Hi, new job for you. An integrator is fitting out one customer's lamp factory and needs a long-table machine that pots LED lamps and circuit boards with two-part glue. Today people do it with hand guns, and the fill varies. We'd build about 60 a year. They'll pay around $22,000, so parts and labour have to stay under $12,000. We're a small machine-building shop: there's no money for moulds, just a couple of simple dies, and our deburring tumbler takes nothing longer than 300 mm.

The lamp housings are 1.25 m long, 15 to 30 mm wide and up to 70 mm tall. The last 50 mm at each end takes no glue. They lie across the table in rows 50 mm apart, at least 40 at a time, 150 kg in all. The nozzle needs 1200 mm of travel across, 2400 mm along and 100 mm up and down, at 250 mm/s in the plane, and should come back to a point within 0.2 mm. Leave 5 kg spare on the head for a tool. Mixing ratios run from 1:1 to 10:1, held within 1%, at 7 cc/s of mixed glue with resins up to 2 Pa s. Carry at least 15 L of each component. Mixed glue gels in minutes, so cleaning has to be quick.

On site, people load from the left, so keep that side clear. The machine may cover 2.3 m across by 3.4 m along, moving parts included, under an extraction hood 1.5 m above the floor. Empty, it should stay below 550 kg and move with a pallet truck. There's single-phase 220 V, 900 W at most, and air at 6 bar. The integrator adds light curtains, but we cover any place in the drives that could draw a finger in. A stop, or a loss of power or air, must shut off the glue, and the head mustn't drop.

**Design reasoning**

**What the lamp rows ask of the table**

Forty rows at 50 mm need 2 m of straight, level support. Three aluminium work rails run the table's length, at 175, 807.5 and 1355 mm from its left side, and carry acetal combs. Each notch is 14 mm wide at its root and 38 mm at its top, so its slopes centre any housing from 15 to 30 mm.

Tubes cross under the deck every 468 mm. With all the work in forty rows, one carries about 1500 × 468 / 2000 = 350 N. Between the top rails it is a 40 mm tube with a 30 mm one welded on top, about 190,000 mm⁴ together, and sags 0.6 mm if all 350 N sits in the middle. A stainless deck catches the drips.

**Why the bridge moves and the lamps lie still**

A moving table would be simpler to guide, but 2.4 m of work travelling 2.4 m sweeps 4.8 m, and the site gives 3.4 m. An arm from one side would hang 150 N of head more than a metre from its only track. A bridge on two tracks loads both and fits.

It stays low because of the hood. The lowest fixed thing over the work, the foot of the Z unit, passes 94 mm above the notches. The widest, tallest housing reaches 75 mm. Console, tanks and the long cable chain all go on the right, which leaves the left for loading.

**Long guides on a frame nobody machines**

Profile rails run truer, but want a machined seat 2.7 m long on a weldment. I choose 20 mm round shafts on aluminium supports, with open ball-bushing blocks; this serves the price. They lie straight on the top tubes, held by 36 M5 screws each. Those tubes have 5 mm walls, so the screws are tapped into them. With 300 N midway between posts 1345 mm apart, such a tube sags 0.14 mm. The tube's own straightness goes into the bridge's path, which is the price of this choice.

**One motor for both ends of the bridge**

Two motors could rack the bridge if one lost steps. One 8 N m stepper instead turns a cross shaft through an 18:54 belt stage, and two 40-tooth pulleys pull both sides. It holds 8 × 3 / 0.0318 = 750 N, and I count on half of that running. Moving 45 kg at 2 m/s² takes 90 N plus friction. At 250 mm/s the motor turns at 225 rpm.

The stage sits near the middle, with 658 mm of 20 mm shaft to one pulley and 807 mm to the other. With the running force shared evenly, their wind-up differs by about 0.02 mm at the belts. The shaft is in two halves with a 10 mm gap under the coupling, so a new short belt goes in without stripping the drive.

**Across the beam and down to the work**

The beam is an aluminium extrusion, 130 mm high. Counting only its 5 mm face wall, 150 N in the middle of 1459 mm sags it less than 0.16 mm. Its two rail seats and their screw holes are milled in one set-up. The nozzle hangs 144 mm in front; 150 N there puts about 130 N of push or pull, and a quarter of the weight, on each of the four blocks, which stand on rails 82 mm apart. A 2.2 N m stepper on a 20-tooth pulley holds 138 N, against 30 N to accelerate 15 kg.

For Z, a belt could tear and drop the head past any brake on the motor. A ball screw has nothing to tear, but with 10 mm lead it runs back under load, so its motor has a power-off brake. At 1.2 N m the screw gives about 680 N, and I use 300 N for a head and tool of some 10 kg.

**Keeping mixed glue out of the machine**

A static mixer has no motor, but at 10:1 it needs a long element and more pressure. I drive the element instead, at 3000 rpm in a throw-away tube. Resin and hardener stay in separate passages until they leave the nose, and the shaft seal lies flush in its face. Cleaning means changing the tube with its element, and flushing both outlets with solvent, then air, over a cup in the deck.

A needle shuts each passage. Its spring presses with about 75 N, while glue at the 25 bar relief pressure pushes back with at most 2.5 × 19.6 = 49 N. Air only opens the needles, so a stop or an air failure shuts them.

**Metering ten to one**

Two gear pumps of 9 and 3 cc a turn set the ratio by speed. At 10:1 and 7 cc/s they turn at 42 and 13 rpm; a second 9 cc pump would creep at 4 rpm. A 2 Pa s resin loses about 11 bar in 6.5 m of 7.5 mm hose, and I allow 8 bar for the head. That asks 19 bar × 9 cc / 2π = 2.7 N m before pump losses, from an 8 N m motor. The tanks stand above the pumps and feed them under 0.5 bar.

**Sixty a year without moulds**

The frame is sawn tube, welded; the guide holes are drilled in line afterwards. Covers and cabinets are laser-cut and bent, tank bottoms and funnels spun, and aluminium fittings milled, mostly from two sides. The only dies are for the beam and the work rail. Small plates in reach of a hand are tumbled. Longer sheet parts have their edges folded in, or broken by hand.

**Leads, hoses and the stop**

Everything for the head leaves the cabinet's top and passes two chains of 85 mm bend radius. At the rear end of travel the long chain's bend stands about 190 mm behind the frame. The emergency stop drops the 48 V supply and the output board through a safety relay; the brake closes and the needles shut. Releasing the button restarts nothing.

**Building it and getting back in**

The frame comes first, then the Y drive, guides, deck and work rails. The bridge is built on the bench and set on its blocks; Z unit and head follow, then console, cabinet and hoses. Panels lift off pins. A track cover comes off with six screws and can lie on the deck meanwhile.

**Against the brief**

- Travel: met, 2406 × 1209 mm between switches, and 102 mm in Z from its switch down to the lower stop.
- Speed: met on calculated force.
- Return within 0.2 mm: to be tested. There are no encoders, and a full motor step is 0.33 mm along and 0.5 mm across, so it rests on microstepping.
- Rows: met, 46. The flushing cup costs the last ones.
- Housing size and 150 kg: met. The nozzle starts 28 mm right of the left rail, so the unglued ends must lie there.
- Spare 5 kg: met; head and tool weigh about 100 N, against the 300 N I use from the screw.
- Ratio range and 7 cc/s: met on paper. The 1%: to be tested.
- Quick cleaning: to be tested; mixed glue stays in the throw-away tube.
- Tanks: met, about 20 L each.
- Floor: met, about 2.07 × 3.07 m with pendant lead and chain, and 3.32 m long while the console's door stands open. Height: met, 1.36 m with the head up.
- Left side clear: met.
- Mass: 400 to 450 kg estimated, to be weighed. With the feet screwed up, two rear castors of 250 kg carry it behind a pallet truck; the right one takes about 205 kg, also an estimate.
- 220 V: met. 900 W: to be tested. The supplies could give 840 W and then draw over 900 W, but the axes, mixer and pumps together deliver only about 400 W. Losses in the motors, drivers and supplies and the 24 V loads come on top and have to be added up; if the total passes 900 W, the drivers' currents must be set lower.
- Air at 6 bar: met; at 5 bar a piston pulls with 0.5 × 471 = 236 N, against about 103 N from its spring with the needle open.
- Safe stop: laid out for it, to be tested.
- Places that draw a finger in: not met yet. The pulleys are hooded or enclosed. The slits in the beam's front are 11.5 mm high, and a fingertip may reach the X belt, so the idler's fork is closed by a bridge between the belt's runs, and a web between them in the right upright bars the way to the pulley; the gaps beside the belt stay under 7 mm. But the fork is open above and below, and a fingertip on the belt's back could still be drawn in between the idler and the fork's foot, where the gap narrows to under 5 mm. The mixer's coupling turns at 3000 rpm behind a window 24 mm wide, which would let a finger in, so a screwed plate covers it, and a folded cover stands round the Z screw's coupling. The straight Y belts lie open, and a belt clamp comes within 15 mm of the rear hoods, and closer as the buffers give, so the light curtains matter. Before release, the fork must be covered above and below its idler, and the Y belt clamps must leave 25 mm free, the least gap that spares a finger, before every hood with the buffers pressed in. The gaps at the two ends add up to only 48 mm, so shifting the clamps won't do: shorter hoods, shorter clamps or a longer frame have to be worked out. The model still lacks those covers and that clearance.
- Cost: not costed, so the $12,000 isn't shown to be met; parts and labour have to be priced before release. Round guides, one Y motor, open-loop steppers and only two dies keep the cost down.

design.py (build123d, millimetres) builds the pieces and their assembly, and ends with product, the parts list, where each made piece names the folder of its shop programs. Its other words: bodies: what moves as one, the first standing still; joins: how the copies of a body hold; joints: a tree, each at 0 in the pose drawn; stops: copies that meet at the end of a range; couples: gears, screws, belts and cables; springs: their two ends; cables: drawn only; order: each copy with the way it comes from, and how far; show: about six seconds of the product at work; carries: the load of its use; yearly: how many are made in a year; spec: the ratings, loads, sizes and flows of such a product; drives: what moves each axis; tools: tool points with their payload; tolerances: datums, sizes and fits that matter, by piece. Part 1 of 6:

FILE: design.py
"""Long-table gantry for two-part glue potting: 1200 x 2400 x 100 mm of travel."""

import math
from collections import namedtuple

from build123d import *


RIGHT, LEFT, BACK, FRONT, UP, DOWN = (1, 0, 0), (-1, 0, 0), (0, 1, 0), (0, -1, 0), (0, 0, 1), (0, 0, -1)
CUT = Mode.SUBTRACT

# ---------------------------------------------------------------- sizes
# Frame
WIDTH, LENGTH = 1615, 2870
FRAME_LOW, FRAME_TOP = 100, 750
TUBE, TUBE_R = 60, 5
TUBE_WALL, END_WALL, RAIL_WALL = 1.5, 4, 5  # a wall that is tapped is one screw diameter thick
POST = FRAME_TOP - TUBE - FRAME_LOW
END_BAY = WIDTH - 2 * TUBE
SIDE_BAY = (LENGTH - 3 * TUBE) / 2
BAY_Y = (TUBE + SIDE_BAY / 2, LENGTH - TUBE - SIDE_BAY / 2)
CROSS, BEARER = 40, 30  # tubes under the deck
BEARER_Y = [TUBE / 2 + k * (LENGTH - TUBE) / 6 for k in range(7)]
FOOT_PLATE, FOOT_IN, MID_FOOT_IN = 10, 35, 95
CORNER_PLATE, MID_PLATE = (100, 200), 100
CASTOR_AT = (65, 160)
CASTOR_PLATE, CASTOR_HOLES, CASTOR_TREAD = 66, 52, 32

# Panels, handles and catches
SHEET, PANEL_T, LONG_BEND = 1.2, 1, 5
PANEL_HIGH, PANEL_FLANGE, PANEL_GAP, PANEL_LIFT = POST - TUBE - 3, 18, 2, 3
HANDLE_CUT, HANDLE_X, HANDLE_DROP = (106, 34), 350, 66
PANEL_PIN_X, PANEL_PIN_IN, PANEL_PIN, PANEL_PIN_OUT = 500, 11, 6, 2
CATCH_X, CATCH_IN = 450, (30, 44)
# On the right, the cabinet and the Y tray lie against the frame: a fixed strip closes the top of each bay, and a low panel lifts off under the tray
STRIP_Z, STRIP_SCREW_X, STRIP_SCREW_IN = 528, (-600, 0, 600), 24
LOW_PANEL_HIGH, LOW_CATCH_Z = STRIP_Z - FRAME_LOW - TUBE - 4, 490

# Deck and work rails
DECK_T, DECK_X, DECK_Y = 1.2, 96, 8
DECK_TOP = FRAME_TOP + BEARER + DECK_T
WORK_X, WORK_Y, WORK_LONG, WORK = (175, WIDTH / 2, 1355), 18, 2700, 30
WORK_SCREW_X, WORK_SCREW_Y, WORK_FOOT, WORK_PORT = -22, BEARER_Y[:6], 3, 13.5
COMB_T, COMB_PITCH, COMB_LOW, COMB_ROOT, COMB_TOP, CAP_T = 8, 50, 20, 34, 41, 6
COMB_LONG, COMB_GAP, COMB_SLOT, COMB_PIN_Z = 450, 2, 9, 26.5  # six lengths to a rail, with room to grow between them
COMB_Y = range(0, WORK_LONG, COMB_LONG)
SHORT_COMB_Y, SHORT_COMB, STOP_TAB_Y = WORK_Y + 23.5 * COMB_PITCH, 350, 50  # its notches are in step with the long combs'
CUP_AT, CUP_D, CUP_DEEP = (330, 2500), 100, 120  # the head is flushed over this cup

# Y guides: SBR20 supported shaft with SBR20UU blocks
RAIL_X, SHAFT_HIGH, Y_BLOCK_TOP = TUBE / 2, 27, FRAME_TOP + 50
END_BLOCK_Y, END_BLOCK_T, END_BLOCK_SCREWS = 67, 20, 15
RAIL_LONG = LENGTH - 2 * END_BLOCK_Y - END_BLOCK_T
RAIL_HOLES = [(u, 150 * (k - 8.5)) for k in range(18) for u in (-15, 15)]
COVER_HIGH, COVER_WIDE, NOSE_WIDE, NOSE_LONG, NOSE_R = 76, 56, 75, 85, 45
COVER_LIP, COVER_SCREW_X = 9, (-18, 18)
TAB_Y, TAB_WIDE, TAB_Z, TAB_SCREW_Z = (-400, 400), 30, (-22, 68), -12  # two tabs hold a cover's middle to the tube
LOOSE_COVER_AT, LOOSE_COVER_TURN = (608, 12), 2.4
Y_BUFFER = 40

# Y drive: HTD 5M belts
BELT_PITCH, BELT_T, Y_BELT, SHORT_BELT, X_BELT = 5, 2, 20, 25, 15
Y_TEETH, BIG_TEETH, SMALL_TEETH, X_TEETH = 40, 54, 18, 20
BELT_X, DRIVE_Y, IDLER_Y, DRIVE_Z = 75, 2745, 125, 732
SHAFT_D, SHAFT_IN, PILLOW_HIGH, PILLOW_HOLES = 20, 63, 28, 80
SHELF_TOP, SHELF_T, SHELF_WIDE, SHELF_LONG = DRIVE_Z - PILLOW_HIGH, 8, 56, 125
PILLOW_X, SHAFT_GAP = (135, 687), 10  # from each side; a new short belt passes through the gap between the two half shafts
Y_MOTOR_X, Y_MOTOR_DROP, STAGE_X, PLATE_T = 709, 145, 733, 6
Key = namedtuple("Key", "wide long in_shaft in_hub")
KEYS, MOTOR_KEY_Z = {20: Key(6, 28, 3.5, 2.8), 14: Key(5, 25, 3, 2.3)}, 22  # DIN 6885 A, by the shaft's diameter
GUARD_DEEP, GUARD_SCREWS = 50, [(-42, 70), (42, 70)]
SLIDER_X, SLIDER = 89, (40, 80, 42)
NIP_GUARD, NIP_GUARD_Y, NIP_GUARD_TOP, NIP_WINDOW = (40, 78, 24), NOSE_LONG + 2, 777, (28, 9)

# Bridge
BRIDGE_Y, Y_PLATE_LONG, Y_PLATE_T, Y_PLATE_X = 1717, 210, 10, (6, 94)
Y_BLOCK_Y, Y_BLOCK_HOLES = 75, 35
HANGER, HANGER_Y, HANGER_HOLES, JAW_T = (34, 66), 9, (26, 40), 8  # the belt clamp stays off the rear hood through the buffers' stroke
UPRIGHT_X, UPRIGHT_T, UPRIGHT_LOW = 66, 12, Y_BLOCK_TOP + Y_PLATE_T
BEAM_Y, BEAM_Z = 1760, 1025  # middle of the beam's rail face
BEAM_HIGH, BEAM_DEEP, BEAM_FRONT, BEAM_COVER_T = 130, 45, -52, 2
BEAM_COVER_FLANGE, COVER_NOTCH_Z, COVER_NOTCH = 12, (-48, 48), (13, 6)
BEAM_LONG = WIDTH - 2 * (UPRIGHT_X + UPRIGHT_T)
UPRIGHT_TOE, UPRIGHT_BACK = -82, 55
UPRIGHT_SCREW_Y, UPRIGHT_DOWEL_Y = (-73, 14, 42), (-24, 28)
BEAM_SCREWS = [(y, z) for y in (10, 36) for z in (-56, 56)]
BEAM_DOWELS = [(8, 0), (37, 0)]
FRONT_SCREW_Z, CAP_SCREW_Y = (-35, 35), (-25, 23)
X_RAIL_Z, X_RAIL_LONG = 41, 1440  # size 15 profile rail
RAIL_SEAT, SEAT_STOCK, DATUM_Z, DATUM_HIGH = 18, 1, -X_RAIL_Z - 15 / 2, 2.5  # milled seats, and an edge under the lower rail
X_RAIL_PITCH = 60
X_RAIL_HOLES = [X_RAIL_PITCH * (k - 11.5) for k in range(24)]
X_BELT_Y, X_IDLER_X, X_MOTOR_X, X_MOTOR_Y = -12.5, 109, 1625, 8
X_BUFFER, X_BUFFER_Y, FORK_SCREW_Z = 30, -35, 13
CAP_LONG, CAP_DEEP, CAP_R = 168, 139, 35
TRAY_X, TRAY_WIDE, TRAY_TOP, TRAY_T = (100, 1530), 112, 977, 2
TRAY_SCREW_X, TRAY_SCREW_Z = [140 + 270 * k for k in range(6)], 1003

# Cable chains 25 x 50, bend radius 85
CHAIN_R, CHAIN_HIGH, CHAIN_WIDE, CHAIN_BAR = 85, 32, 60, 3
X_CHAIN_AT, X_CHAIN_RUNS = (138, 1880, TRAY_TOP + CHAIN_HIGH / 2 + CHAIN_R), (1290, 96)
CABINET_TOP = 532
Y_CHAIN_AT, Y_CHAIN_RUNS = (1652, 2495, CABINET_TOP + CHAIN_HIGH / 2 + CHAIN_R), (1615, 520)
ARM_T, ARM_Z, ARM_SCREW_Z, ARM_KNEE, ARM_SLANT, ARM_LEG = 5, (912, 958), (922, 948), 22, 45, (97, 146)
Y_TRAY_Y, Y_TRAY_SCREW_Z = 1432, 566

# X carriage and Z unit; x from the head's middle
HEAD_X, CARRIAGE_Y, CARRIAGE_LONG, CARRIAGE_T, X_BLOCK_X = 222, BEAM_Y - 28, 170, 10, 54
RIB_Z, RIB_T, RIB_X, RIB_OUT = 55, 8, 32, 29
Z_BASE_Y, Z_BASE_T, Z_WIDE, Z_BASE_Z = CARRIAGE_Y - RIB_OUT - 10, 10, 84, (921, 1172)
Z_RAIL_X, Z_RAIL_LONG = 29, 180  # size 12 profile rail
Z_RAIL_HOLES = [15 + 25 * k for k in range(7)]
SCREW_Y, SCREW_LEAD, NUT_PCD = Z_BASE_Y - 17, 10, 32  # ball screw 12 x 10
SADDLE_Z, SADDLE_HIGH, Z_BLOCK_Z = 1001, 72, 18
Z_FOOT_T, Z_HOUSING_Z, Z_HOUSING_T, Z_TOP_T, Z_BUFFER = 12, 1113, 20, 10, 16
SLIDE_Y, SLIDE_T, SLIDE_WIDE, SLIDE_Z = SCREW_Y - 25, 8, 60, (897, 1108)
SLIDE_SCREWS, SLIDE_DOWELS = [(x, z) for x in (-24, 24) for z in (-18, 18)], [(-24, 0), (24, 0)]
CHAIN_BRACKET_Z, CHAIN_BRACKET_T = 1104, 5

# Head; from the mixer's axis on the manifold's underside
HEAD_Y, HEAD_Z = SLIDE_Y - 35, 1063
VALVE_WIDE, VALVE_HIGH, VALVE_FRONT = 72, 40, -30
NEEDLE_X, NEEDLE_Z, NEEDLE_LIFT, INLET_Y, OUTLET_X = 18, 20, 3, -19, 7.2
CYLINDER_LONG, BORE, CYLINDER_CAP_T, AIR_Y = 48, 25, 6, -44
CYLINDER_SCREWS = [(x, z) for x in (-31, 31) for z in (5, 35)]
CYLINDER_DOWELS = [(-18, 5), (18, 5)]
MANIFOLD_SCREWS = [(x, z) for x in (-13, 13) for z in (8, 32)]
STAND_SCREWS, STAND_HIGH, SPIGOT = [(-22, 22), (22, 22), (0, -24)], 79, (24, 5)
SPIGOT_RELIEF = 0.3  # under the spigot, so that the motor stand seats on its face alone
NOSE_SCREWS, NOSE_PILOT, NOSE_SEAL = [(x, y) for x in (-12.5, 12.5) for y in (-9.5, 9.5)], (38, 2), (5.5, 0.8)  # seats for O-rings 3.5 x 1
NOSE_FLANGE, NOSE_FACE, NOSE_THREAD, TIP_Z = -7, -25, (24, 1.5), -195  # at the foot of Z the tip is 9 mm over the combs' notches
MIXER_BEARING_Z = (38, 56)

# Console; x from the frame's right face
CONSOLE_WIDE, CONSOLE_DEEP, CONSOLE_TOP, CONSOLE_T = 400, 250, 940, 1.5
HOOD_Z, DESK_Z, DESK_SLOPE = 758, 797, 42
DESK_RUN = (CONSOLE_TOP - DESK_Z) / math.tan(math.radians(DESK_SLOPE))
DESK = Plane((0, 0, DESK_Z), x_dir=RIGHT, z_dir=(0, -math.sin(math.radians(DESK_SLOPE)), math.cos(math.radians(DESK_SLOPE))))
SCREEN_AT, SCREEN_CUT = (153, 107), (215, 152)  # 7 inch panel
BUTTON_X, BUTTON_S, BUTTON_HOLE, TOP_Y, SOCKET_X = 343, (165, 105, 45), 22.4, 205, 52  # 22 mm operators
LEGEND, LEGEND_T = (30, 45), 1
LUG, LUG_T = 20, 4
LUG_X = (CONSOLE_T + LUG / 2, CONSOLE_WIDE - CONSOLE_T - LUG / 2)
DOOR, DOOR_Z, DOOR_GAP, PIVOT, DOOR_HANDLE = (280, 545), 155, 2, (11, 10), (116, 266)
CONSOLE_BOLTS = [(y, z) for y in (100, 200) for z in (FRAME_LOW + TUBE / 2, FRAME_TOP - TUBE / 2)]
HOLDER_Y, HOLDER_Z, HOLDER_SCREWS, HOLDER_WIDE = 82, 655, (-40, 40), 134
BACKPLATE, BACKPLATE_Z, BACKPLATE_T, STANDOFF = (340, 540), 430, 2, 16
BACKPLATE_SCREWS = [(x, z) for x in (-125, 125) for z in (-258, 258)]
LEAD_X, LEAD_Z, GROMMET_HOLE = 85, 222, 60
FAN_AT, FAN_HOLES, INLET_AT = (200, 850), 71.5, (340, 750)
BACK_EARTH, DESK_EARTH, DOOR_EARTH, CABINET_EARTH, FRAME_EARTH_Y = (200, 130), (120, 215), (-90, 11), (130, 300), 520
# Places on the backplate, from its middle
DIN_Z, DIN_LONG, DIN_SCREWS = 185, 320, (-152, 152)
PLC_AT, BOARD_AT, SUPPLY_AT = (-75, 73), (90, 68), (50, -195)
DRIVER_Z, BIG_DRIVER_X, SMALL_DRIVER_X = -55, (-130, -72, -14), (40, 86, 132)
BOARD_PLUGS = {"supply": (33, 24), "inputs": (-24, 24), "valves": (-24, -24), "brake": (33, -24)}
BOARD, BOARD_T, BOARD_HOLES = (100, 70), 1.6, [(x, y) for x in (-45, 45) for y in (-30, 30)]

# Tank cabinet
CABINET_Y, CABINET_T, CABINET_FLOOR, CABINET_LIP = (CONSOLE_DEEP, 1430), 2, 3, 25
TOP_LIP = 70  # carries the full tanks with the cover off, at about 35 MPa
CABINET_BOLT_Y, CABINET_FOOT = (330, 840, 1350), [(340, 330), (340, 1350)]
CABINET_SCREW_Y = (300, 840, 1380)
TOP_GROMMET, FLOOR_GROMMET = (50, 725), (85, 430)
PUMP_AXIS, PUMP_GAP, PUMP_OFF, PUMP_WINDOW, HOUSING_SCREWS = 50, 76, 35, (44, 26, 11), (60, 36)
VALVE_BANK_AT, REGULATOR_AT = (235, 400), [(150, 400), (280, 400), (280, 225)]

# Tanks
Tank = namedtuple("Tank", "d high dish valve funnel ports")
G14, G18, G12, G34 = (13.16, 1.337), (9.73, 0.907), (20.96, 1.814), (26.44, 1.814)  # pipe threads: diameter, pitch
GLUE = Tank(290, 336, 8, G34, (60, -37), [(-20, 72), (85, 70), (-75, -40)])  # 20 L at 0.5 bar
CLEANER = Tank(190, 257, 20, G12, (15, -8), [(-60, -17), (-45, 22), (30, 55)])  # 6 L at 2.5 bar
TANK_X, TANK_Y = 1850, (1220, 878, 547)
SHELL_T, DISH_T, DISH_Z, RING_T, LID_T, GASKET_SHEET, LID_SEAL = 1.5, 2, 6, 4, 8, 3, 2.5
BOLT_OUT, BOLT_DROP, BOSS_LONG, FOOT_SCREW_TURN = 12.5, 52, 28, 22.5
FUNNEL_D, FUNNEL_WALL, FUNNEL_CONE, FUNNEL_NECK, FUNNEL_T = 156, 102, 58, 36, 1
VALVE_LONG, NECK_LONG = {G34: 96, G12: 45}, {G34: 26, G12: 16}

# Motor flanges: side, hole square, pilot, shaft
NEMA23, NEMA34 = (57, 47.14, 38.1, 8), (86, 69.6, 73, 14)

Y_RANGE = (END_BLOCK_Y + END_BLOCK_T / 2 + Y_BUFFER + Y_PLATE_LONG / 2 - BRIDGE_Y, LENGTH - END_BLOCK_Y - END_BLOCK_T / 2 - Y_BUFFER - Y_PLATE_LONG / 2 - BRIDGE_Y)
X_RANGE = tuple(WIDTH / 2 + s * (BEAM_LONG / 2 - X_BUFFER - CARRIAGE_LONG / 2) - HEAD_X for s in (-1, 1))
Z_RANGE = (Z_BASE_Z[0] + SADDLE_HIGH / 2 - SADDLE_Z, Z_HOUSING_Z - Z_BUFFER - SADDLE_HIGH / 2 - SADDLE_Z)
OVERRUN, X_FLAG_X, X_FLAG_D, SWITCH_SPOT = 10, 20, 13, 6
Y_SWITCH_Y = [BRIDGE_Y + end + HANGER_Y + s * (HANGER[1] / 2 - OVERRUN) for end, s in zip(Y_RANGE, (-1, 1))]
X_SWITCH_X = [HEAD_X - WIDTH / 2 + end + X_FLAG_X + s * (X_FLAG_D / 2 + SWITCH_SPOT - OVERRUN) for end, s in zip(X_RANGE, (-1, 1))]

# ---------------------------------------------------------------- features
COARSE = {3: 0.5, 4: 0.7, 5: 0.8, 6: 1.0, 8: 1.25, 10: 1.5, 20: 2.5}
CLEAR = {3: 3.4, 4: 4.5, 5: 5.5, 6: 6.6, 8: 9}
SEAT = {3: (6, 3.5), 4: (7.5, 4.5), 5: (9.5, 5.5), 6: (11, 6.5)}
CLINCH = {4: (5.4, 7.9, 2), 5: (6.4, 8.7, 2)}  # self-clinching nuts: hole, body, height
Drilling = namedtuple("Drilling", "kind at along d depth through pitch")
LEAD_IN = 0.4
DOWEL_SLIP = 0.03  # a dowel is pressed into one piece, and the other is reamed this much over to slip on
EDGE_BREAK = 0.2  # on cut edges that a hand meets


def drilled(at, along, d, depth, through=True):
    return [Drilling("drill", at, along, d, depth, through, 0)]


def flat_bottomed(at, along, d, depth):
    return [Drilling("flat", at, along, d, depth, False, 0)]


def sunk(at, along, size, depth):
    """Clearance hole with a seat for a socket cap screw."""
    return drilled(at, along, CLEAR[size], depth) + flat_bottomed(at, along, *SEAT[size])


def tapped(at, along, size, depth, through=True):
    d, pitch = size if isinstance(size, tuple) else (size, COARSE[size])
    return [Drilling("tap", at, along, d, depth, through, pitch)]


def reamed(at, along, d, depth, through=True):
    return [Drilling("ream", at, along, d, depth, through, 0)]


def bored(at, along, d, depth, through=False):
    return [Drilling("bore", at, along, d, depth, through, 0)]


def each(groups):
    return [hole for group in groups for hole in group]


def core_of(hole):
    """Diameter and full depth of the drill that goes first."""
    if hole.kind == "tap":
        d = hole.d - hole.pitch
        return round(d + 1e-6, 1) if d < 13 else round(2 * d) / 2, hole.depth + (0 if hole.through else 2 * hole.pitch)
    if hole.kind == "ream":
        return round(hole.d - 0.2, 1), hole.depth + (0 if hole.through else 0.6)
    return (hole.d - 0.5 if hole.kind == "bore" else hole.d), hole.depth


def spot(at, out=UP, x=None):
    """A place whose z points out."""
    return Plane(at, x_dir=x, z_dir=out).location


def drill(holes):
    """Cuts the listed holes; reamed and bored ones get a lead-in, blind ones the drill's point."""
    tools = []
    for hole in holes:
        r, (core, deep) = hole.d / 2, core_of(hole)
        side = [(r + LEAD_IN, 0), (r, LEAD_IN)] if hole.kind in ("ream", "bore") else [(r, 0)]
        side += [(r, hole.depth - LEAD_IN), (r + LEAD_IN, hole.depth)] if hole.kind == "bore" and hole.through else [(r, hole.depth)]
        if deep > hole.depth:
            side += [(core / 2, hole.depth), (core / 2, deep)]
        point = 0 if hole.through or hole.kind in ("flat", "bore") else 0.3 * core
        rim = Wire.make_polygon([(u, 0, w) for u, w in [(0, 0), *side, (0, deep + point)]])
        tools.append(Solid.revolve(Face(rim), 360, Axis.Z).moved(spot(hole.at, hole.along)))
    if tools:
        add(tools, mode=CUT)


def outline(points):
    """A closed outline; a third number rounds that corner."""
    with BuildSketch() as sketch:
        Polygon(*[p[:2] for p in points], align=None)
        for radius in {p[2] for p in points if len(p) > 2}:
            corners = [Vector(p[:2]) for p in points if p[2:] == (radius,)]
            fillet([v for v in sketch.vertices() if any((Vector(v) - c).length < 1e-4 for c in corners)], radius)
    return sketch.sketch


def rectangle(u0, u1, v0, v1, r=0):
    return [(u, v, r) if r else (u, v) for u, v in ((u0, v0), (u1, v0), (u1, v1), (u0, v1))]


def mirrored(half):
    """An outline that is symmetric about u = 0, from its right half."""
    return [*half, *[(-p[0], *p[1:]) for p in half[::-1] if p[0]]]


def folded(line, t, r=None):
    """Section of sheet that lies left of the line, with bends of inner radius r; a third number is that bend's own."""
    points = [Vector(p[:2]) for p in line]
    normals = [Vector(0, 0, 1).cross((b - a).normalized()) for a, b in zip(points, points[1:])]
    near, far = [line[0]], [tuple(points[0] + normals[0] * t)[:2]]
    for p, given, a, b in zip(points[1:], line[1:], normals, normals[1:]):
        inner = given[2] if len(given) > 2 else r or t
        radii = (inner + t, inner) if a.cross(b).Z > 0 else (inner, inner + t)
        near.append((p.X, p.Y, radii[0]))
        far.append((*tuple(p + (a + b) * (t / (1 + a.dot(b))))[:2], radii[1]))
    return [*near, line[-1], tuple(points[-1] + normals[-1] * t)[:2], *far[::-1]]


def prism(shape, axis, start, end, mode=Mode.ADD):
    """Extrudes an outline along x (drawn in y, z), y (drawn in x, z) or z (drawn in x, y)."""
    sketch = outline(shape) if isinstance(shape, list) else shape
    plane, way = {"x": (Plane.YZ.offset(start), RIGHT), "y": (Plane.XZ.offset(-start), BACK), "z": (Plane.XY.offset(start), UP)}[axis]
    extrude(plane * sketch, end - start, dir=way, mode=mode)


def turned(profile, mode=Mode.ADD):
    """Revolves a profile of (radius, z) about z."""
    revolve(Plane.XZ * outline(profile), Axis.Z, mode=mode)


def block(x0, x1, y0, y1, z0, z1, mode=Mode.ADD):
    with Locations((x0, y0, z0)):
        Box(x1 - x0, y1 - y0, z1 - z0, align=Align.MIN, mode=mode)


def rod(points, along, d, length, mode=Mode.ADD):
    with Locations(*[spot(p, along) for p in points]):
        Cylinder(d / 2, length, align=(Align.CENTER, Align.CENTER, Align.MIN), mode=mode)


def hexagon(flats, z0, z1, mode=Mode.ADD):
    prism([polar(flats / math.sqrt(3), 60 * k) for k in range(6)], "z", z0, z1, mode)


def polar(r, angle):
    return r * math.cos(math.radians(angle)), r * math.sin(math.radians(angle))


def square(a, b=None):
    return [(u * a / 2, v * (b or a) / 2) for u in (-1, 1) for v in (-1, 1)]


def slots(points, length, width, angle=0):
    with BuildSketch() as sketch:
        with Locations(*points):
            SlotOverall(length, width, rotation=angle)
    return sketch.sketch


def pan(wide, high, deep, t, r=None):
    """A sheet facing -y with all four edges folded back; it stands on z = 0."""
    bend = t + (r or t)
    prism(folded([(-wide / 2, deep), (-wide / 2, 0), (wide / 2, 0), (wide / 2, deep)], t, r), "z", bend, high - bend)
    prism(folded([(deep, high), (0, high), (0, 0), (deep, 0)], t, r), "x", bend - wide / 2, wide / 2 - bend)


def break_edges(part, t, size):
    """Chamfers the cut edges of sheet on both faces; small round holes stay square. Done by hand, on pieces that are too large to tumble."""
    if size:
        rim = [e for face in part.faces() if any(e.geom_type == GeomType.LINE and abs(e.length - t) < 1e-4 for e in face.edges()) for e in face.edges()]
        chamfer([e for e in rim if rim.count(e) == 1 and (e.length > 400 or not e.is_closed) and abs(e.length - t) > 1e-4], size)


def tip_radius(teeth):
    """Outside radius of an HTD 5M pulley."""
    return round(teeth * BELT_PITCH / math.pi - 1.14, 1) / 2


# ---------------------------------------------------------------- frame
# Tubes lie along x about their middle; +y is toward the middle of the table.
def tube_corner(wall):
    return max(TUBE_R, wall + 2)


def tube(length, side=TUBE, wall=TUBE_WALL, mitre=False, holes=()):
    with BuildPart() as part:
        with BuildSketch(Plane.YZ):
            RectangleRounded(side, side, tube_corner(wall))
            RectangleRounded(side - 2 * wall, side - 2 * wall, tube_corner(wall) - wall, mode=CUT)
        extrude(amount=length / 2, both=True)
        if mitre:
            prism(mirrored([(length / 2 + 1, -side / 2 - 1), (length / 2 - side - 1, side / 2 + 1)]), "z", -side, side, Mode.INTERSECT)
        drill(holes)
    return part.part


def catch_holes(middles, wall):
    return each(tapped((m + s * CATCH_X, y - TUBE / 2, -TUBE / 2), UP, 4, wall) for m in middles for s in (-1, 1) for y in CATCH_IN)


def pin_holes(wall):
    return each(drilled((s * PANEL_PIN_X, PANEL_PIN_IN - TUBE / 2, TUBE / 2), DOWN, PANEL_PIN, wall) for s in (-1, 1))


SWITCH_HOLES = (18, 30)  # from an inductive switch's sensing end
Y_SWITCH_TOP = FRAME_TOP + 3
TRACK_HOLES = (each(tapped((y, u, TUBE / 2), DOWN, 5, RAIL_WALL) for u, y in RAIL_HOLES)
               + each(tapped((*p, TUBE / 2), DOWN, 5, RAIL_WALL) for p in square(LENGTH - 2 * END_BLOCK_Y, END_BLOCK_SCREWS))
               + each(tapped((y, -TUBE / 2, TUBE / 2 + TAB_SCREW_Z), BACK, 4, RAIL_WALL) for y in TAB_Y))
LEFT_RAIL_HOLES = TRACK_HOLES + catch_holes([y - LENGTH / 2 for y in BAY_Y], RAIL_WALL)
RIGHT_RAIL_HOLES = (TRACK_HOLES
                    + each(tapped((y - LENGTH / 2 + x, STRIP_SCREW_IN - TUBE / 2, -TUBE / 2), UP, 4, RAIL_WALL) for y in BAY_Y for x in STRIP_SCREW_X)
                    + each(tapped((y - LENGTH / 2, TUBE / 2, Y_SWITCH_TOP - s - FRAME_TOP + TUBE / 2), FRONT, 3, RAIL_WALL) for y in Y_SWITCH_Y for s in SWITCH_HOLES)
                    + each(tapped((y - LENGTH / 2, -TUBE / 2, 0), BACK, 5, RAIL_WALL) for y, z in CONSOLE_BOLTS[::2]))
END_RAIL_HOLES = catch_holes([0], END_WALL)
SILL_HOLES = pin_holes(TUBE_WALL)
CABINET_SILL_HOLES = tapped((FRAME_EARTH_Y - BAY_Y[0], TUBE / 2, 0), FRONT, 4, RAIL_WALL) + each(tapped((y - BAY_Y[0], -TUBE / 2, 0), BACK, 5, RAIL_WALL) for y in (*[b[0] for b in CONSOLE_BOLTS[::2]], *CABINET_BOLT_Y))
TIE_HOLES = each(drilled((s * (WIDTH / 2 - MID_FOOT_IN), 0, -TUBE / 2), UP, 22, TUBE_WALL) for s in (-1, 1))
TRAY_SCREW_OFF = 15
TRAY_POST_HOLES, REAR_POST_HOLES = (tapped((Y_TRAY_SCREW_Z - FRAME_LOW - POST / 2, -TRAY_SCREW_OFF, TUBE / 2), DOWN, 4, END_WALL)
                                    + each(tapped((LOW_CATCH_Z - FRAME_LOW - POST / 2, s * TUBE / 2, TUBE / 2 - u), (0, -s, 0), 4, END_WALL) for u in CATCH_IN) for s in (-1, 1))
BEARER_LONG = WIDTH - 2 * DECK_X - 15
RIVET_NUT_D, RIVET_NUT_HEAD, RIVET_NUT_LONG = 7, 10, 10  # M5
BEARER_HOLES = each(drilled((x + WORK_SCREW_X - WIDTH / 2, 0, BEARER / 2), DOWN, RIVET_NUT_D, TUBE_WALL) for x in WORK_X)


def make_left_top_rail():
    return tube(LENGTH, wall=RAIL_WALL, mitre=True, holes=LEFT_RAIL_HOLES)


def make_right_top_rail():
    return tube(LENGTH, wall=RAIL_WALL, mitre=True, holes=RIGHT_RAIL_HOLES)


def make_end_top_rail():
    return tube(WIDTH, wall=END_WALL, mitre=True, holes=END_RAIL_HOLES)


def make_post():
    return tube(POST)


def make_tray_post():
    return tube(POST, wall=END_WALL, holes=TRAY_POST_HOLES)


def make_rear_tray_post():
    return tube(POST, wall=END_WALL, holes=REAR_POST_HOLES)


def make_side_sill():
    return tube(SIDE_BAY, holes=SILL_HOLES)


def make_cabinet_sill():
    return tube(SIDE_BAY, wall=RAIL_WALL, holes=CABINET_SILL_HOLES)


def make_end_sill():
    return tube(END_BAY, holes=SILL_HOLES)


def make_tie():
    """Joins the middle posts at the floor"""
    return tube(END_BAY, holes=TIE_HOLES)


def make_cross_member():
    return tube(END_BAY, CROSS)


def make_deck_bearer():
    return tube(BEARER_LONG, BEARER, holes=BEARER_HOLES)


CORNER_HOLES = tapped((FOOT_IN, FOOT_IN, FOOT_PLATE), DOWN, 20, FOOT_PLATE) + each(tapped((CASTOR_AT[0] + x, CASTOR_AT[1] + y, FOOT_PLATE), DOWN, 6, FOOT_PLATE) for x, y in square(CASTOR_HOLES))
FOOT_PLATE_HOLES = tapped((0, 0, FOOT_PLATE), DOWN, 20, FOOT_PLATE)


def make_corner_plate(holes=CORNER_HOLES):
    with BuildPart() as part:
        prism(rectangle(0, CORNER_PLATE[0], 0, CORNER_PLATE[1], TUBE_R), "z", 0, FOOT_PLATE)
        drill(holes)
    return part.part


def make_foot_plate(holes=FOOT_PLATE_HOLES):
    with BuildPart() as part:
        prism(rectangle(-MID_PLATE / 2, MID_PLATE / 2, -25, 25, TUBE_R), "z", 0, FOOT_PLATE)
        drill(holes)
    return part.part


def panel(wide, high=PANEL_HIGH):
    """A lift-off panel: its lower flange drops over two pins, magnets hold its top."""
    with BuildPart() as part:
        pan(wide, high, PANEL_FLANGE, PANEL_T, SHEET)
        for s in (-1, 1):
            handle_cut(s * HANDLE_X, high - HANDLE_DROP, *HANDLE_CUT)
        rod([(s * PANEL_PIN_X, PANEL_PIN_IN, 0) for s in (-1, 1)], UP, PANEL_PIN + 2, PANEL_T, CUT)
    return part.part


def handle_cut(x, z, wide, high):
    block(x - wide / 2, x + wide / 2, 0, SHEET, z - high / 2, z + high / 2, CUT)


def make_side_panel():
    return panel(SIDE_BAY - 2 * PANEL_GAP)


def make_end_panel():
    return panel(END_BAY - 2 * PANEL_GAP)


def make_low_panel():
    return panel(SIDE_BAY - 2 * PANEL_GAP, LOW_PANEL_HIGH)


def make_fixed_strip(edge=EDGE_BREAK):
    """Hangs under the right top rail"""
    low, half = STRIP_Z - FRAME_TOP + TUBE, SIDE_BAY / 2 - PANEL_GAP
    with BuildPart() as part:
        prism(folded([(STRIP_SCREW_IN + 10, 0), (0, 0), (0, low), (12, low)], PANEL_T, SHEET), "x", -half, half)
        rod([(x, STRIP_SCREW_IN, 0) for x in STRIP_SCREW_X], DOWN, 5, PANEL_T, CUT)
        break_edges(part, PANEL_T, edge)
    return part.part


# ---------------------------------------------------------------- deck and work rails
def make_deck():
    """Stainless pan, open side down; it lies with its face toward -y and its length along z."""
    with BuildPart() as part:
        pan(WIDTH - 2 * DECK_X, LENGTH - 2 * DECK_Y, BEARER + DECK_T - 1, DECK_T, LONG_BEND)
        rod([(x + WORK_SCREW_X - WIDTH / 2, 0, y - DECK_Y) for x in WORK_X for y in WORK_SCREW_Y], BACK, RIVET_NUT_HEAD + 1, DECK_T, CUT)
        rod([(CUP_AT[0] - WIDTH / 2, 0, CUP_AT[1] - DECK_Y)], BACK, CUP_D + 1, DECK_T, CUT)
    return part.part


def make_nip_guard():
    """Hood over a Y pulley, welded to the deck's side and lying as the deck does; the belt enters by a window too close for a finger"""
    long, belt = NIP_GUARD[1], NIP_GUARD_TOP - BELT_TOP + BELT_T / 2
    with BuildPart() as part:
        pan(*NIP_GUARD, DECK_T)
        block(-NIP_WINDOW[0] / 2, NIP_WINDOW[0] / 2, belt - NIP_WINDOW[1] / 2, belt + NIP_WINDOW[1] / 2, long - DECK_T, long, CUT)
    return part.part


# 30 mm profile with 8 mm side slots and a screw flange; the top slot takes 8 mm acetal plate at its thickest
SLOT_SIDE = [(15, 11), (13, 11), (13, 7), (7, 7), (7, 23), (13, 23), (13, 19), (15, 19)]
WORK_SECTION = [(-29, 0), (-4, 0), (-4, 6), (4, 6), (4, 0), (15, 0), *SLOT_SIDE, (15, WORK),
                *mirrored([(COMB_SLOT / 2, WORK), (COMB_SLOT / 2, COMB_LOW)]), (-15, WORK), *[(-x, z) for x, z in SLOT_SIDE[::-1]], (-15, WORK_FOOT), (-29, WORK_FOOT)]
WORK_HOLES = (each(drilled((WORK_SCREW_X, y - WORK_Y, WORK_FOOT), DOWN, CLEAR[5], WORK_FOOT) for y in WORK_SCREW_Y)
              + tapped((0, 0, WORK_PORT), BACK, 5, 12, False)
              + each(tapped((WORK / 2, y + COMB_LONG / 2, COMB_PIN_Z), LEFT, 3, (WORK - COMB_SLOT) / 2) for y in COMB_Y))


def make_work_rail():
    with BuildPart() as part:
        prism(WORK_SECTION, "y", 0, WORK_LONG)
        drill(WORK_HOLES)
    return part.part


def comb_teeth(start, end, short=0):
    """The notched top edge that locates the work, from end back to start."""
    count = round((end - start) / COMB_PITCH)
    edge = [(end - k * COMB_PITCH - u, z) for k in range(count) for u, z in ((6, COMB_TOP), (18, COMB_ROOT), (32, COMB_ROOT), (44, COMB_TOP))]
    return [(end - short, COMB_TOP), *edge, (start + short, COMB_TOP)]


COMB_HOLES = drilled((COMB_T / 2, COMB_LONG / 2, COMB_PIN_Z), LEFT, 3.1, COMB_T)


def make_comb(holes=COMB_HOLES):
    """Stands in the rail's top slot, pinned at its middle by a screw's end; 20 K of warming moves each end 0.4 mm."""
    short = COMB_GAP / 2
    with BuildPart() as part:
        prism([(short, COMB_LOW), (COMB_LONG - short, COMB_LOW), *comb_teeth(0, COMB_LONG, short)], "x", -COMB_T / 2, COMB_T / 2)
        drill(holes)
    return part.part


SHORT_COMB_SCREWS = (-SHORT_COMB / 2 + 12, SHORT_COMB / 2 - 12)


def make_short_comb():
    a = SHORT_COMB / 2
    with BuildPart() as part:
        prism([(-a, 5), (24 - a, 5), (24 - a, 25, 4), (a - 24, 25, 4), (a - 24, 5), (a, 5), *comb_teeth(-a, a)], "x", -COMB_T, 0)
        rod([(0, y, WORK / 2) for y in SHORT_COMB_SCREWS], LEFT, 6, COMB_T, CUT)
    return part.part


def make_stop_tab():
    with BuildPart() as part:
        prism(mirrored([(12, 5), (12, 34, 4), (17, 38, 2), (17, 47, 4)]), "x", -COMB_T, 0)
        rod([(0, 0, WORK / 2)], LEFT, 6, COMB_T, CUT)
    return part.part


def make_rail_cap():
    with BuildPart() as part:
        prism(mirrored([(11, 0), (11, 18, 3), (16, 22, 3), (16, 32, 3), (5, 42, 3)]), "y", -CAP_T, 0)
        rod([(0, 0, WORK_PORT)], FRONT, CLEAR[5], CAP_T, CUT)
    return part.part


# ---------------------------------------------------------------- Y tracks
END_BLOCK_HIGH = COVER_HIGH - SHEET
BUFFER_Z = Y_BLOCK_TOP + Y_PLATE_T / 2 - FRAME_TOP
END_BLOCK_HOLES = (each(drilled((x, 0, END_BLOCK_HIGH), DOWN, CLEAR[5], END_BLOCK_HIGH) + flat_bottomed((x, 0, END_BLOCK_HIGH), DOWN, SEAT[5][0], END_BLOCK_HIGH - 65)
                        for x in (-END_BLOCK_SCREWS / 2, END_BLOCK_SCREWS / 2))
                   + each(tapped((x, 0, END_BLOCK_HIGH), DOWN, 4, 9, False) for x in COVER_SCREW_X) + tapped((0, END_BLOCK_T / 2, BUFFER_Z), FRONT, 6, 12, False))


def make_end_block(holes=END_BLOCK_HOLES):
    """Ends a track, and carries its buffer and its cover."""
    with BuildPart() as part:
        prism(mirrored([(28, 0), (28, 17), (24, 17, 3.5), (24, END_BLOCK_HIGH)]), "y", -END_BLOCK_T / 2, END_BLOCK_T / 2)
        drill(holes)
    return part.part


def make_cover_strip(edge=EDGE_BREAK):
    half = LENGTH / 2 - NOSE_LONG
    with BuildPart() as part:
        prism(folded([(COVER_WIDE, COVER_HIGH - COVER_LIP), (COVER_WIDE, COVER_HIGH, 2), (0, COVER_HIGH), (0, 0)], SHEET, LONG_BEND), "y", -half, half)
        break_edges(part, SHEET, edge)
    return part.part


def make_cover_tab():
    with BuildPart() as part:
        prism(rectangle(-TAB_WIDE / 2, TAB_WIDE / 2, *TAB_Z, 3), "x", -SHEET, 0)
        rod([(0, 0, TAB_SCREW_Z)], LEFT, 5, SHEET, CUT)
    return part.part


def nose_band(track_x):
    with BuildPart() as part:
        prism(folded([(NOSE_LONG, COVER_HIGH), (0, COVER_HIGH, NOSE_R - SHEET), (0, 0)], SHEET), "x", -NOSE_WIDE / 2, NOSE_WIDE / 2)
        rod([(track_x + x, END_BLOCK_Y, COVER_HIGH) for x in COVER_SCREW_X], DOWN, CLEAR[4], SHEET, CUT)
    return part.part


def make_front_nose_band():
    return nose_band(RAIL_X - NOSE_WIDE / 2)


def make_rear_nose_band():
    return nose_band(NOSE_WIDE / 2 - RAIL_X)


def make_nose_cheek():
    with BuildPart() as part:
        prism([(SHEET, 0), (NOSE_LONG, 0), (NOSE_LONG, END_BLOCK_HIGH), (SHEET, END_BLOCK_HIGH, NOSE_R - SHEET)], "x", -SHEET / 2, SHEET / 2)
    return part.part


# ---------------------------------------------------------------- Y drive
SHELF_HOLES = each(tapped((0, s * PILLOW_HOLES / 2, 0), DOWN, 8, SHELF_T) for s in (-1, 1))
SHELF_BACK = LENGTH - TUBE - DRIVE_Y


def make_shelf(holes=SHELF_HOLES):
    """Carries a pillow block off the rear top rail."""
    with BuildPart() as part:
        front = SHELF_BACK - SHELF_LONG
        prism([(-SHELF_WIDE / 2, front, 6), (SHELF_WIDE / 2, front, 6), (SHELF_WIDE / 2, SHELF_BACK), (-SHELF_WIDE / 2, SHELF_BACK)], "z", -SHELF_T, 0)
        drill(holes)
    return part.part


MOTOR_PLATE_HOLES = each(tapped((PLATE_T, *p), LEFT, 5, PLATE_T) for p in GUARD_SCREWS)


def make_y_motor_plate(holes=MOTOR_PLATE_HOLES):
    """Hangs under the second shelf; the slots tension the short belt. NEMA 34."""
    with BuildPart() as part:
        top = SHELF_TOP - SHELF_T - DRIVE_Z + Y_MOTOR_DROP
        prism([(-55, -55, 8), (55, -55, 8), (55, top), (-55, top)], "x", 0, PLATE_T)
        prism(slots([(0, 0)], NEMA34[2] + 6.4, NEMA34[2] + 0.4, 90), "x", 0, PLATE_T, CUT)
        prism(slots(square(NEMA34[1]), CLEAR[6] + 6, CLEAR[6], 90), "x", 0, PLATE_T, CUT)
        drill(holes)
    return part.part


def make_belt_guard():
    """Comes up from below round the short belt; x = 0 is the motor plate's face, and the deck closes its top."""
    half, low, top, face, bend = 56, -56, Y_MOTOR_DROP + 44, GUARD_DEEP + SHEET, 2 * SHEET
    with BuildPart() as part:
        prism(folded([(4, -half), (face, -half), (face, half), (4, half)], SHEET), "z", low + bend, top)
        prism(folded([(4, low), (face, low), (face, top)], SHEET), "y", bend - half, half - bend)
        prism(slots([(0, top)], 2 * (top - Y_MOTOR_DROP) + SHAFT_D + 4, SHAFT_D + 4, 90), "x", GUARD_DEEP, face, CUT)
        rod([(GUARD_DEEP, *p) for p in GUARD_SCREWS], RIGHT, CLEAR[5], SHEET, CUT)
    return part.part


CROSS_SHAFT_LONG, HUB_MIDDLE = (WIDTH - SHAFT_GAP) / 2 - SHAFT_IN, 7
KEYWAYS = [x + HUB_MIDDLE - SHAFT_IN for x in (BELT_X, STAGE_X)]


def key_slot(d, middles, mode):
    """Keys in a shaft along z, on its -x side, or their keyways."""
    key = KEYS[d]
    prism(slots([(0, z) for z in middles], key.long, key.wide, 90), "x", key.in_shaft - d / 2 - key.wide, key.in_shaft - d / 2, mode)


def make_cross_shaft():
    """One of two halves, from its outer end; their clamp coupling also sets the bridge square."""
    with BuildPart() as part:
        rod([(0, 0, 0)], UP, SHAFT_D, CROSS_SHAFT_LONG)
        key_slot(SHAFT_D, KEYWAYS, CUT)
    return part.part


JACK_Z, JACK_WALL, SLIDER_SCREW_Y = 28, 62, 24
IDLER_SHELF_HOLES = tapped((0, JACK_WALL + SHELF_T, JACK_Z), FRONT, 8, SHELF_T)


def make_idler_shelf(holes=IDLER_SHELF_HOLES):
    """The idler's slider lies on it; a jack screw in the upturned end tensions the long belt."""
    with BuildPart() as part:
        prism(folded([(TUBE - IDLER_Y, -SHELF_T), (JACK_WALL + SHELF_T, -SHELF_T), (JACK_WALL + SHELF_T, 44)], SHELF_T, 12), "x", -SLIDER[0] / 2, SLIDER[0] / 2)
        prism(slots([(0, s * SLIDER_SCREW_Y) for s in (-1, 1)], CLEAR[6] + 16, CLEAR[6], 90), "z", -SHELF_T, 0, CUT)
        drill(holes)
    return part.part


SLIDER_HOLES = reamed((-SLIDER[0] / 2, 0, PILLOW_HIGH), RIGHT, 12, SLIDER[0]) + each(tapped((0, s * SLIDER_SCREW_Y, 0), UP, 6, 14, False) for s in (-1, 1))


def make_idler_slider(holes=SLIDER_HOLES):
    with BuildPart() as part:
        prism(rectangle(-SLIDER[1] / 2, SLIDER[1] / 2, 0, SLIDER[2], 2), "x", -SLIDER[0] / 2, SLIDER[0] / 2)
        drill(holes)
    return part.part


IDLER_SLEEVE = 18
AXLE_COLLAR = SLIDER_X - BELT_X - IDLER_SLEEVE / 2
AXLE_CLIP = AXLE_COLLAR + IDLER_SLEEVE + 0.1
AXLE_PROFILE = [(5.5, -25), (6.02, -24), (6.02, 0), (8, 0), (8, AXLE_COLLAR), (5.99, AXLE_COLLAR), (5.99, AXLE_CLIP + 2.5), (5.5, AXLE_CLIP + 3)]
AXLE_GROOVE = (5, AXLE_CLIP, AXLE_CLIP + 1.25)


def make_idler_axle():
    """Pressed into the slider, 0.04 tight; the groove takes a DIN 6799 clip."""
    r, z0, z1 = AXLE_GROOVE
    with BuildPart() as part:
        turned([(0, AXLE_PROFILE[0][1]), *AXLE_PROFILE, (0, AXLE_PROFILE[-1][1])])
        turned(rectangle(r, 7, z0, z1), CUT)
    return part.part


# ---------------------------------------------------------------- bridge
# The carriage plate has through holes only, and is turned over for the right side.
UPRIGHT_MID = UPRIGHT_X + UPRIGHT_T / 2
Y_BLOCK_SCREWS = [(RAIL_X + x, s * Y_BLOCK_Y + y) for s in (-1, 1) for x, y in square(Y_BLOCK_HOLES)]
HANGER_SCREWS = [(BELT_X + x, HANGER_Y + y) for x, y in square(*HANGER_HOLES)]
Y_PLATE_HOLES = (each(drilled((*p, Y_PLATE_T), DOWN, CLEAR[6], Y_PLATE_T) for p in Y_BLOCK_SCREWS + [(UPRIGHT_MID, BEAM_Y + y - BRIDGE_Y) for y in UPRIGHT_SCREW_Y])
                 + each(drilled((*p, Y_PLATE_T), DOWN, CLEAR[4], Y_PLATE_T) for p in HANGER_SCREWS)
                 + each(reamed((UPRIGHT_MID, BEAM_Y + y - BRIDGE_Y, Y_PLATE_T), DOWN, 5 + DOWEL_SLIP, Y_PLATE_T) for y in UPRIGHT_DOWEL_Y))


def make_carriage_plate(holes=Y_PLATE_HOLES):
    with BuildPart() as part:
        prism(rectangle(*Y_PLATE_X, -Y_PLATE_LONG / 2, Y_PLATE_LONG / 2, 3), "z", 0, Y_PLATE_T)
        drill(holes)
    return part.part


BELT_TOP = DRIVE_Z + tip_radius(Y_TEETH) + BELT_T
HANGER_HIGH = Y_BLOCK_TOP - BELT_TOP
HANGER_DRILLING = each(drilled((*p, HANGER_HIGH), DOWN, CLEAR[4], HANGER_HIGH) for p in square(*HANGER_HOLES))
Y_JAW_HOLES = each(tapped((*p, 0), DOWN, 4, JAW_T) for p in square(*HANGER_HOLES))
JAW_GROOVES, JAW_GROOVE = [BELT_PITCH * (k - 5.5) for k in range(12)], (3, 2)  # for six HTD 5M teeth of each belt end


def make_belt_hanger(holes=HANGER_DRILLING):
    """Bears on the back of a long belt"""
    with BuildPart() as part:
        prism(rectangle(-HANGER[0] / 2, HANGER[0] / 2, -HANGER[1] / 2, HANGER[1] / 2, 2), "z", 0, HANGER_HIGH)
        drill(holes)
    return part.part


def make_y_jaw(holes=Y_JAW_HOLES):
    """Four screws draw its grooves into the belt's teeth"""
    with BuildPart() as part:
        prism(rectangle(-HANGER[0] / 2, HANGER[0] / 2, -HANGER[1] / 2, HANGER[1] / 2, 2), "z", -JAW_T, 0)
        prism(slots([(0, y) for y in JAW_GROOVES], Y_BELT + 2, JAW_GROOVE[0]), "z", -JAW_GROOVE[1], 0, CUT)
        drill(holes)
    return part.part


# Uprights: x = 0 is the outer face, y and z count from the middle of the beam's rail face.
UPRIGHT_FRONT, UPRIGHT_FOOT = BEAM_FRONT + SHEET, UPRIGHT_LOW - BEAM_Z
X_BRACKET_SCREWS = [(30, -22), (30, 22)]


def upright_holes(inward):
    way, back, mid = (inward, 0, 0), (-inward, 0, 0), inward * UPRIGHT_T / 2
    return (each(sunk((0, y, z), way, 6, UPRIGHT_T) for y, z in BEAM_SCREWS)
            + each(reamed((0, y, z), way, 5 + DOWEL_SLIP, UPRIGHT_T) for y, z in BEAM_DOWELS)
            + tapped((inward * UPRIGHT_T, X_BUFFER_Y, 0), back, 4, 8, False)
            + each(tapped((mid, y, UPRIGHT_FOOT), UP, 6, 17, False) for y in UPRIGHT_SCREW_Y)
            + each(reamed((mid, y, UPRIGHT_FOOT), UP, 5, 11, False) for y in UPRIGHT_DOWEL_Y)
            + each(tapped((mid, UPRIGHT_FRONT, z), BACK, 4, 9, False) for z in FRONT_SCREW_Z))


LEFT_UPRIGHT_HOLES = upright_holes(1) + each(sunk((0, X_BELT_Y, s * FORK_SCREW_Z), RIGHT, 5, UPRIGHT_T) for s in (-1, 1))
RIGHT_UPRIGHT_HOLES = (upright_holes(-1) + each(tapped((0, y, z), LEFT, 5, UPRIGHT_T) for y, z in X_BRACKET_SCREWS)
                       + each(tapped((-UPRIGHT_T / 2, y, BEAM_HIGH / 2), DOWN, 4, 9, False) for y in CAP_SCREW_Y)
                       + each(tapped((-UPRIGHT_T / 2, UPRIGHT_BACK, z - BEAM_Z), FRONT, 5, 13, False) for z in ARM_SCREW_Z))

UPRIGHT_OUTLINE = [(UPRIGHT_TOE, UPRIGHT_FOOT), (UPRIGHT_BACK, UPRIGHT_FOOT), (UPRIGHT_BACK, BEAM_HIGH / 2), (UPRIGHT_FRONT, BEAM_HIGH / 2), (UPRIGHT_FRONT, -BEAM_HIGH / 2, 30)]


def upright(x0, x1, notches):
    """The beam cover's flanges slide through the notches."""
    prism(UPRIGHT_OUTLINE, "x", x0, x1)
    for z in notches:
        prism(slots([(UPRIGHT_FRONT, z)], 2 * COVER_NOTCH[0], COVER_NOTCH[1]), "x", x0, x1, CUT)


def make_left_upright(holes=LEFT_UPRIGHT_HOLES, notches=COVER_NOTCH_Z):
    with BuildPart() as part:
        upright(0, UPRIGHT_T, notches)
        drill(holes)
    return part.part


def make_right_upright(holes=RIGHT_UPRIGHT_HOLES, notches=COVER_NOTCH_Z):
    with BuildPart() as part:
        upright(-UPRIGHT_T, 0, notches)
        for z in (-23, 9):  # ways for the belt's runs and the switch leads; the web between them keeps fingers from the pulley
            prism(rectangle(X_BELT_Y - 12, X_BELT_Y + 12, z, z + 14, 3), "x", -UPRIGHT_T, 0, CUT)
        drill(holes)
    return part.part


# Two cells behind the rail face, and a lip above and below that shields the rails
LIP, FACE_WALL, FACE_RELIEF, X_JAW_SCREW_Y = 4, 6, 1, 4.5


def beam_section(stock=0):
    """The rails' seats, their datum edge and a pad for the switches stand proud of the face; seats and edge are extruded with stock on them."""
    half, inner, outer = BEAM_HIGH / 2, X_RAIL_Z - RAIL_SEAT / 2, X_RAIL_Z + RAIL_SEAT / 2
    top = [(BEAM_DEEP, half), (UPRIGHT_FRONT, half), (UPRIGHT_FRONT, half - LIP), (FACE_RELIEF, half - LIP)]
    middle = [(-stock, inner), (FACE_RELIEF, inner), (FACE_RELIEF, 10), (0, 10)]
    datum = [(-stock, DATUM_Z + stock), (-DATUM_HIGH, DATUM_Z + stock), (-DATUM_HIGH, DATUM_Z - 4), (FACE_RELIEF, DATUM_Z - 4)]
    return [*top, (FACE_RELIEF, outer), (-stock, outer), *middle, *[(y, -z) for y, z in middle[::-1]], *datum, *[(y, -z) for y, z in top[::-1]]]


BEAM_CELL = [(FACE_WALL, 6), (12, 5), (15, 1.5), (30, 1.5), (33, 5), (41, 6), (41, 15), (37, 18), (37, 26), (41, 29), (41, 50), (33, 50), (30, 53), (30, 61.5), (16, 61.5), (16, 53), (13, 50), (FACE_WALL, 50)]
BEAM_CELLS = [BEAM_CELL, [(y, -z) for y, z in BEAM_CELL[::-1]]]
X_SWITCH_SCREWS = [x - s * u for x, s in zip(X_SWITCH_X, (-1, 1)) for u in SWITCH_HOLES]
X_LEAD_X, X_LEAD_Z, X_LEAD_HOLE = (-520, 705), -20, 10  # the left switch's lead runs in the lower cell between these two holes
SEAT_HOLES = each(tapped((x, 0, s * X_RAIL_Z), BACK, 4, FACE_WALL) for s in (-1, 1) for x in X_RAIL_HOLES)
BEAM_HOLES = (each(tapped((x, 0, 0), BACK, 3, 6, False) for x in X_SWITCH_SCREWS)
              + each(drilled((x, FACE_RELIEF, X_LEAD_Z), BACK, X_LEAD_HOLE, FACE_WALL - FACE_RELIEF) for x in X_LEAD_X)
              + each(tapped((x - WIDTH / 2, BEAM_DEEP, TRAY_SCREW_Z - BEAM_Z), FRONT, 5, 8) for x in TRAY_SCREW_X)
              + drilled((0, CARRIAGE_Y - BEAM_Y + X_JAW_SCREW_Y, -BEAM_HIGH / 2), UP, 8, LIP)  # a key reaches the belt jaw's screws here
              + each(tapped((s * BEAM_LONG / 2, y, z), (-s, 0, 0), 6, 17, False) for s in (-1, 1) for y, z in BEAM_SCREWS)
              + each(reamed((s * BEAM_LONG / 2, y, z), (-s, 0, 0), 5, 9, False) for s in (-1, 1) for y, z in BEAM_DOWELS))


def make_beam():
    with BuildPart() as part:
        prism(beam_section(), "x", -BEAM_LONG / 2, BEAM_LONG / 2)
        for cell in BEAM_CELLS:
            prism(cell, "x", -BEAM_LONG / 2, BEAM_LONG / 2, CUT)
        drill(SEAT_HOLES + BEAM_HOLES)
    return part.part


def make_beam_cover(edge=EDGE_BREAK):
    """A channel that closes the beam's front, but for a slit for each of the carriage's ribs; it draws out to the left with the head in place."""
    top, half, back = RIB_Z - RIB_T / 2 - 1.5, BEAM_LONG / 2, BEAM_COVER_FLANGE - BEAM_COVER_T
    with BuildPart() as part:
        prism(folded([(back, top), (-BEAM_COVER_T, top), (-BEAM_COVER_T, -top), (back, -top)], BEAM_COVER_T), "x", -half - UPRIGHT_T, half + UPRIGHT_T)
        rod([(s * (half + UPRIGHT_T / 2), 0, z) for s in (-1, 1) for z in FRONT_SCREW_Z], FRONT, 5, BEAM_COVER_T, CUT)
        break_edges(part, BEAM_COVER_T, edge)
    return part.part


# Idler fork: x = 0 lies on the left upright, y = 0 in the belt's middle
X_IDLER_SLEEVE, FORK_PLAY = 19, 0.2
FORK_PIN, FORK_WIDE, FORK_GAP, FORK_WALL = X_IDLER_X - UPRIGHT_X - UPRIGHT_T, 25, X_IDLER_SLEEVE + FORK_PLAY, 9
FORK_HOLES = reamed((FORK_PIN, -FORK_WIDE / 2, 0), BACK, 7.98, FORK_WIDE) + each(tapped((0, 0, s * FORK_SCREW_Z), RIGHT, 5, FORK_WALL) for s in (-1, 1))


def make_idler_fork(holes=FORK_HOLES):
    """Closed by a bridge, so that no finger gets onto the idler between the belt's runs; above and below it still wants covers"""
    a, b, end = FORK_WIDE / 2, FORK_GAP / 2, FORK_PIN + 27
    with BuildPart() as part:
        block(0, end, -a, a, -19, 19)
        prism(rectangle(FORK_WALL, end - 6, -b, b, 3), "z", -19, 19, CUT)
        for z in (-19, 12):
            block(end - 9, end, -b, b, z, z + 7, CUT)
        drill(holes)
    return part.part


X_BRACKET_T, X_MOTOR_OUT = 4, X_MOTOR_X - WIDTH + UPRIGHT_X
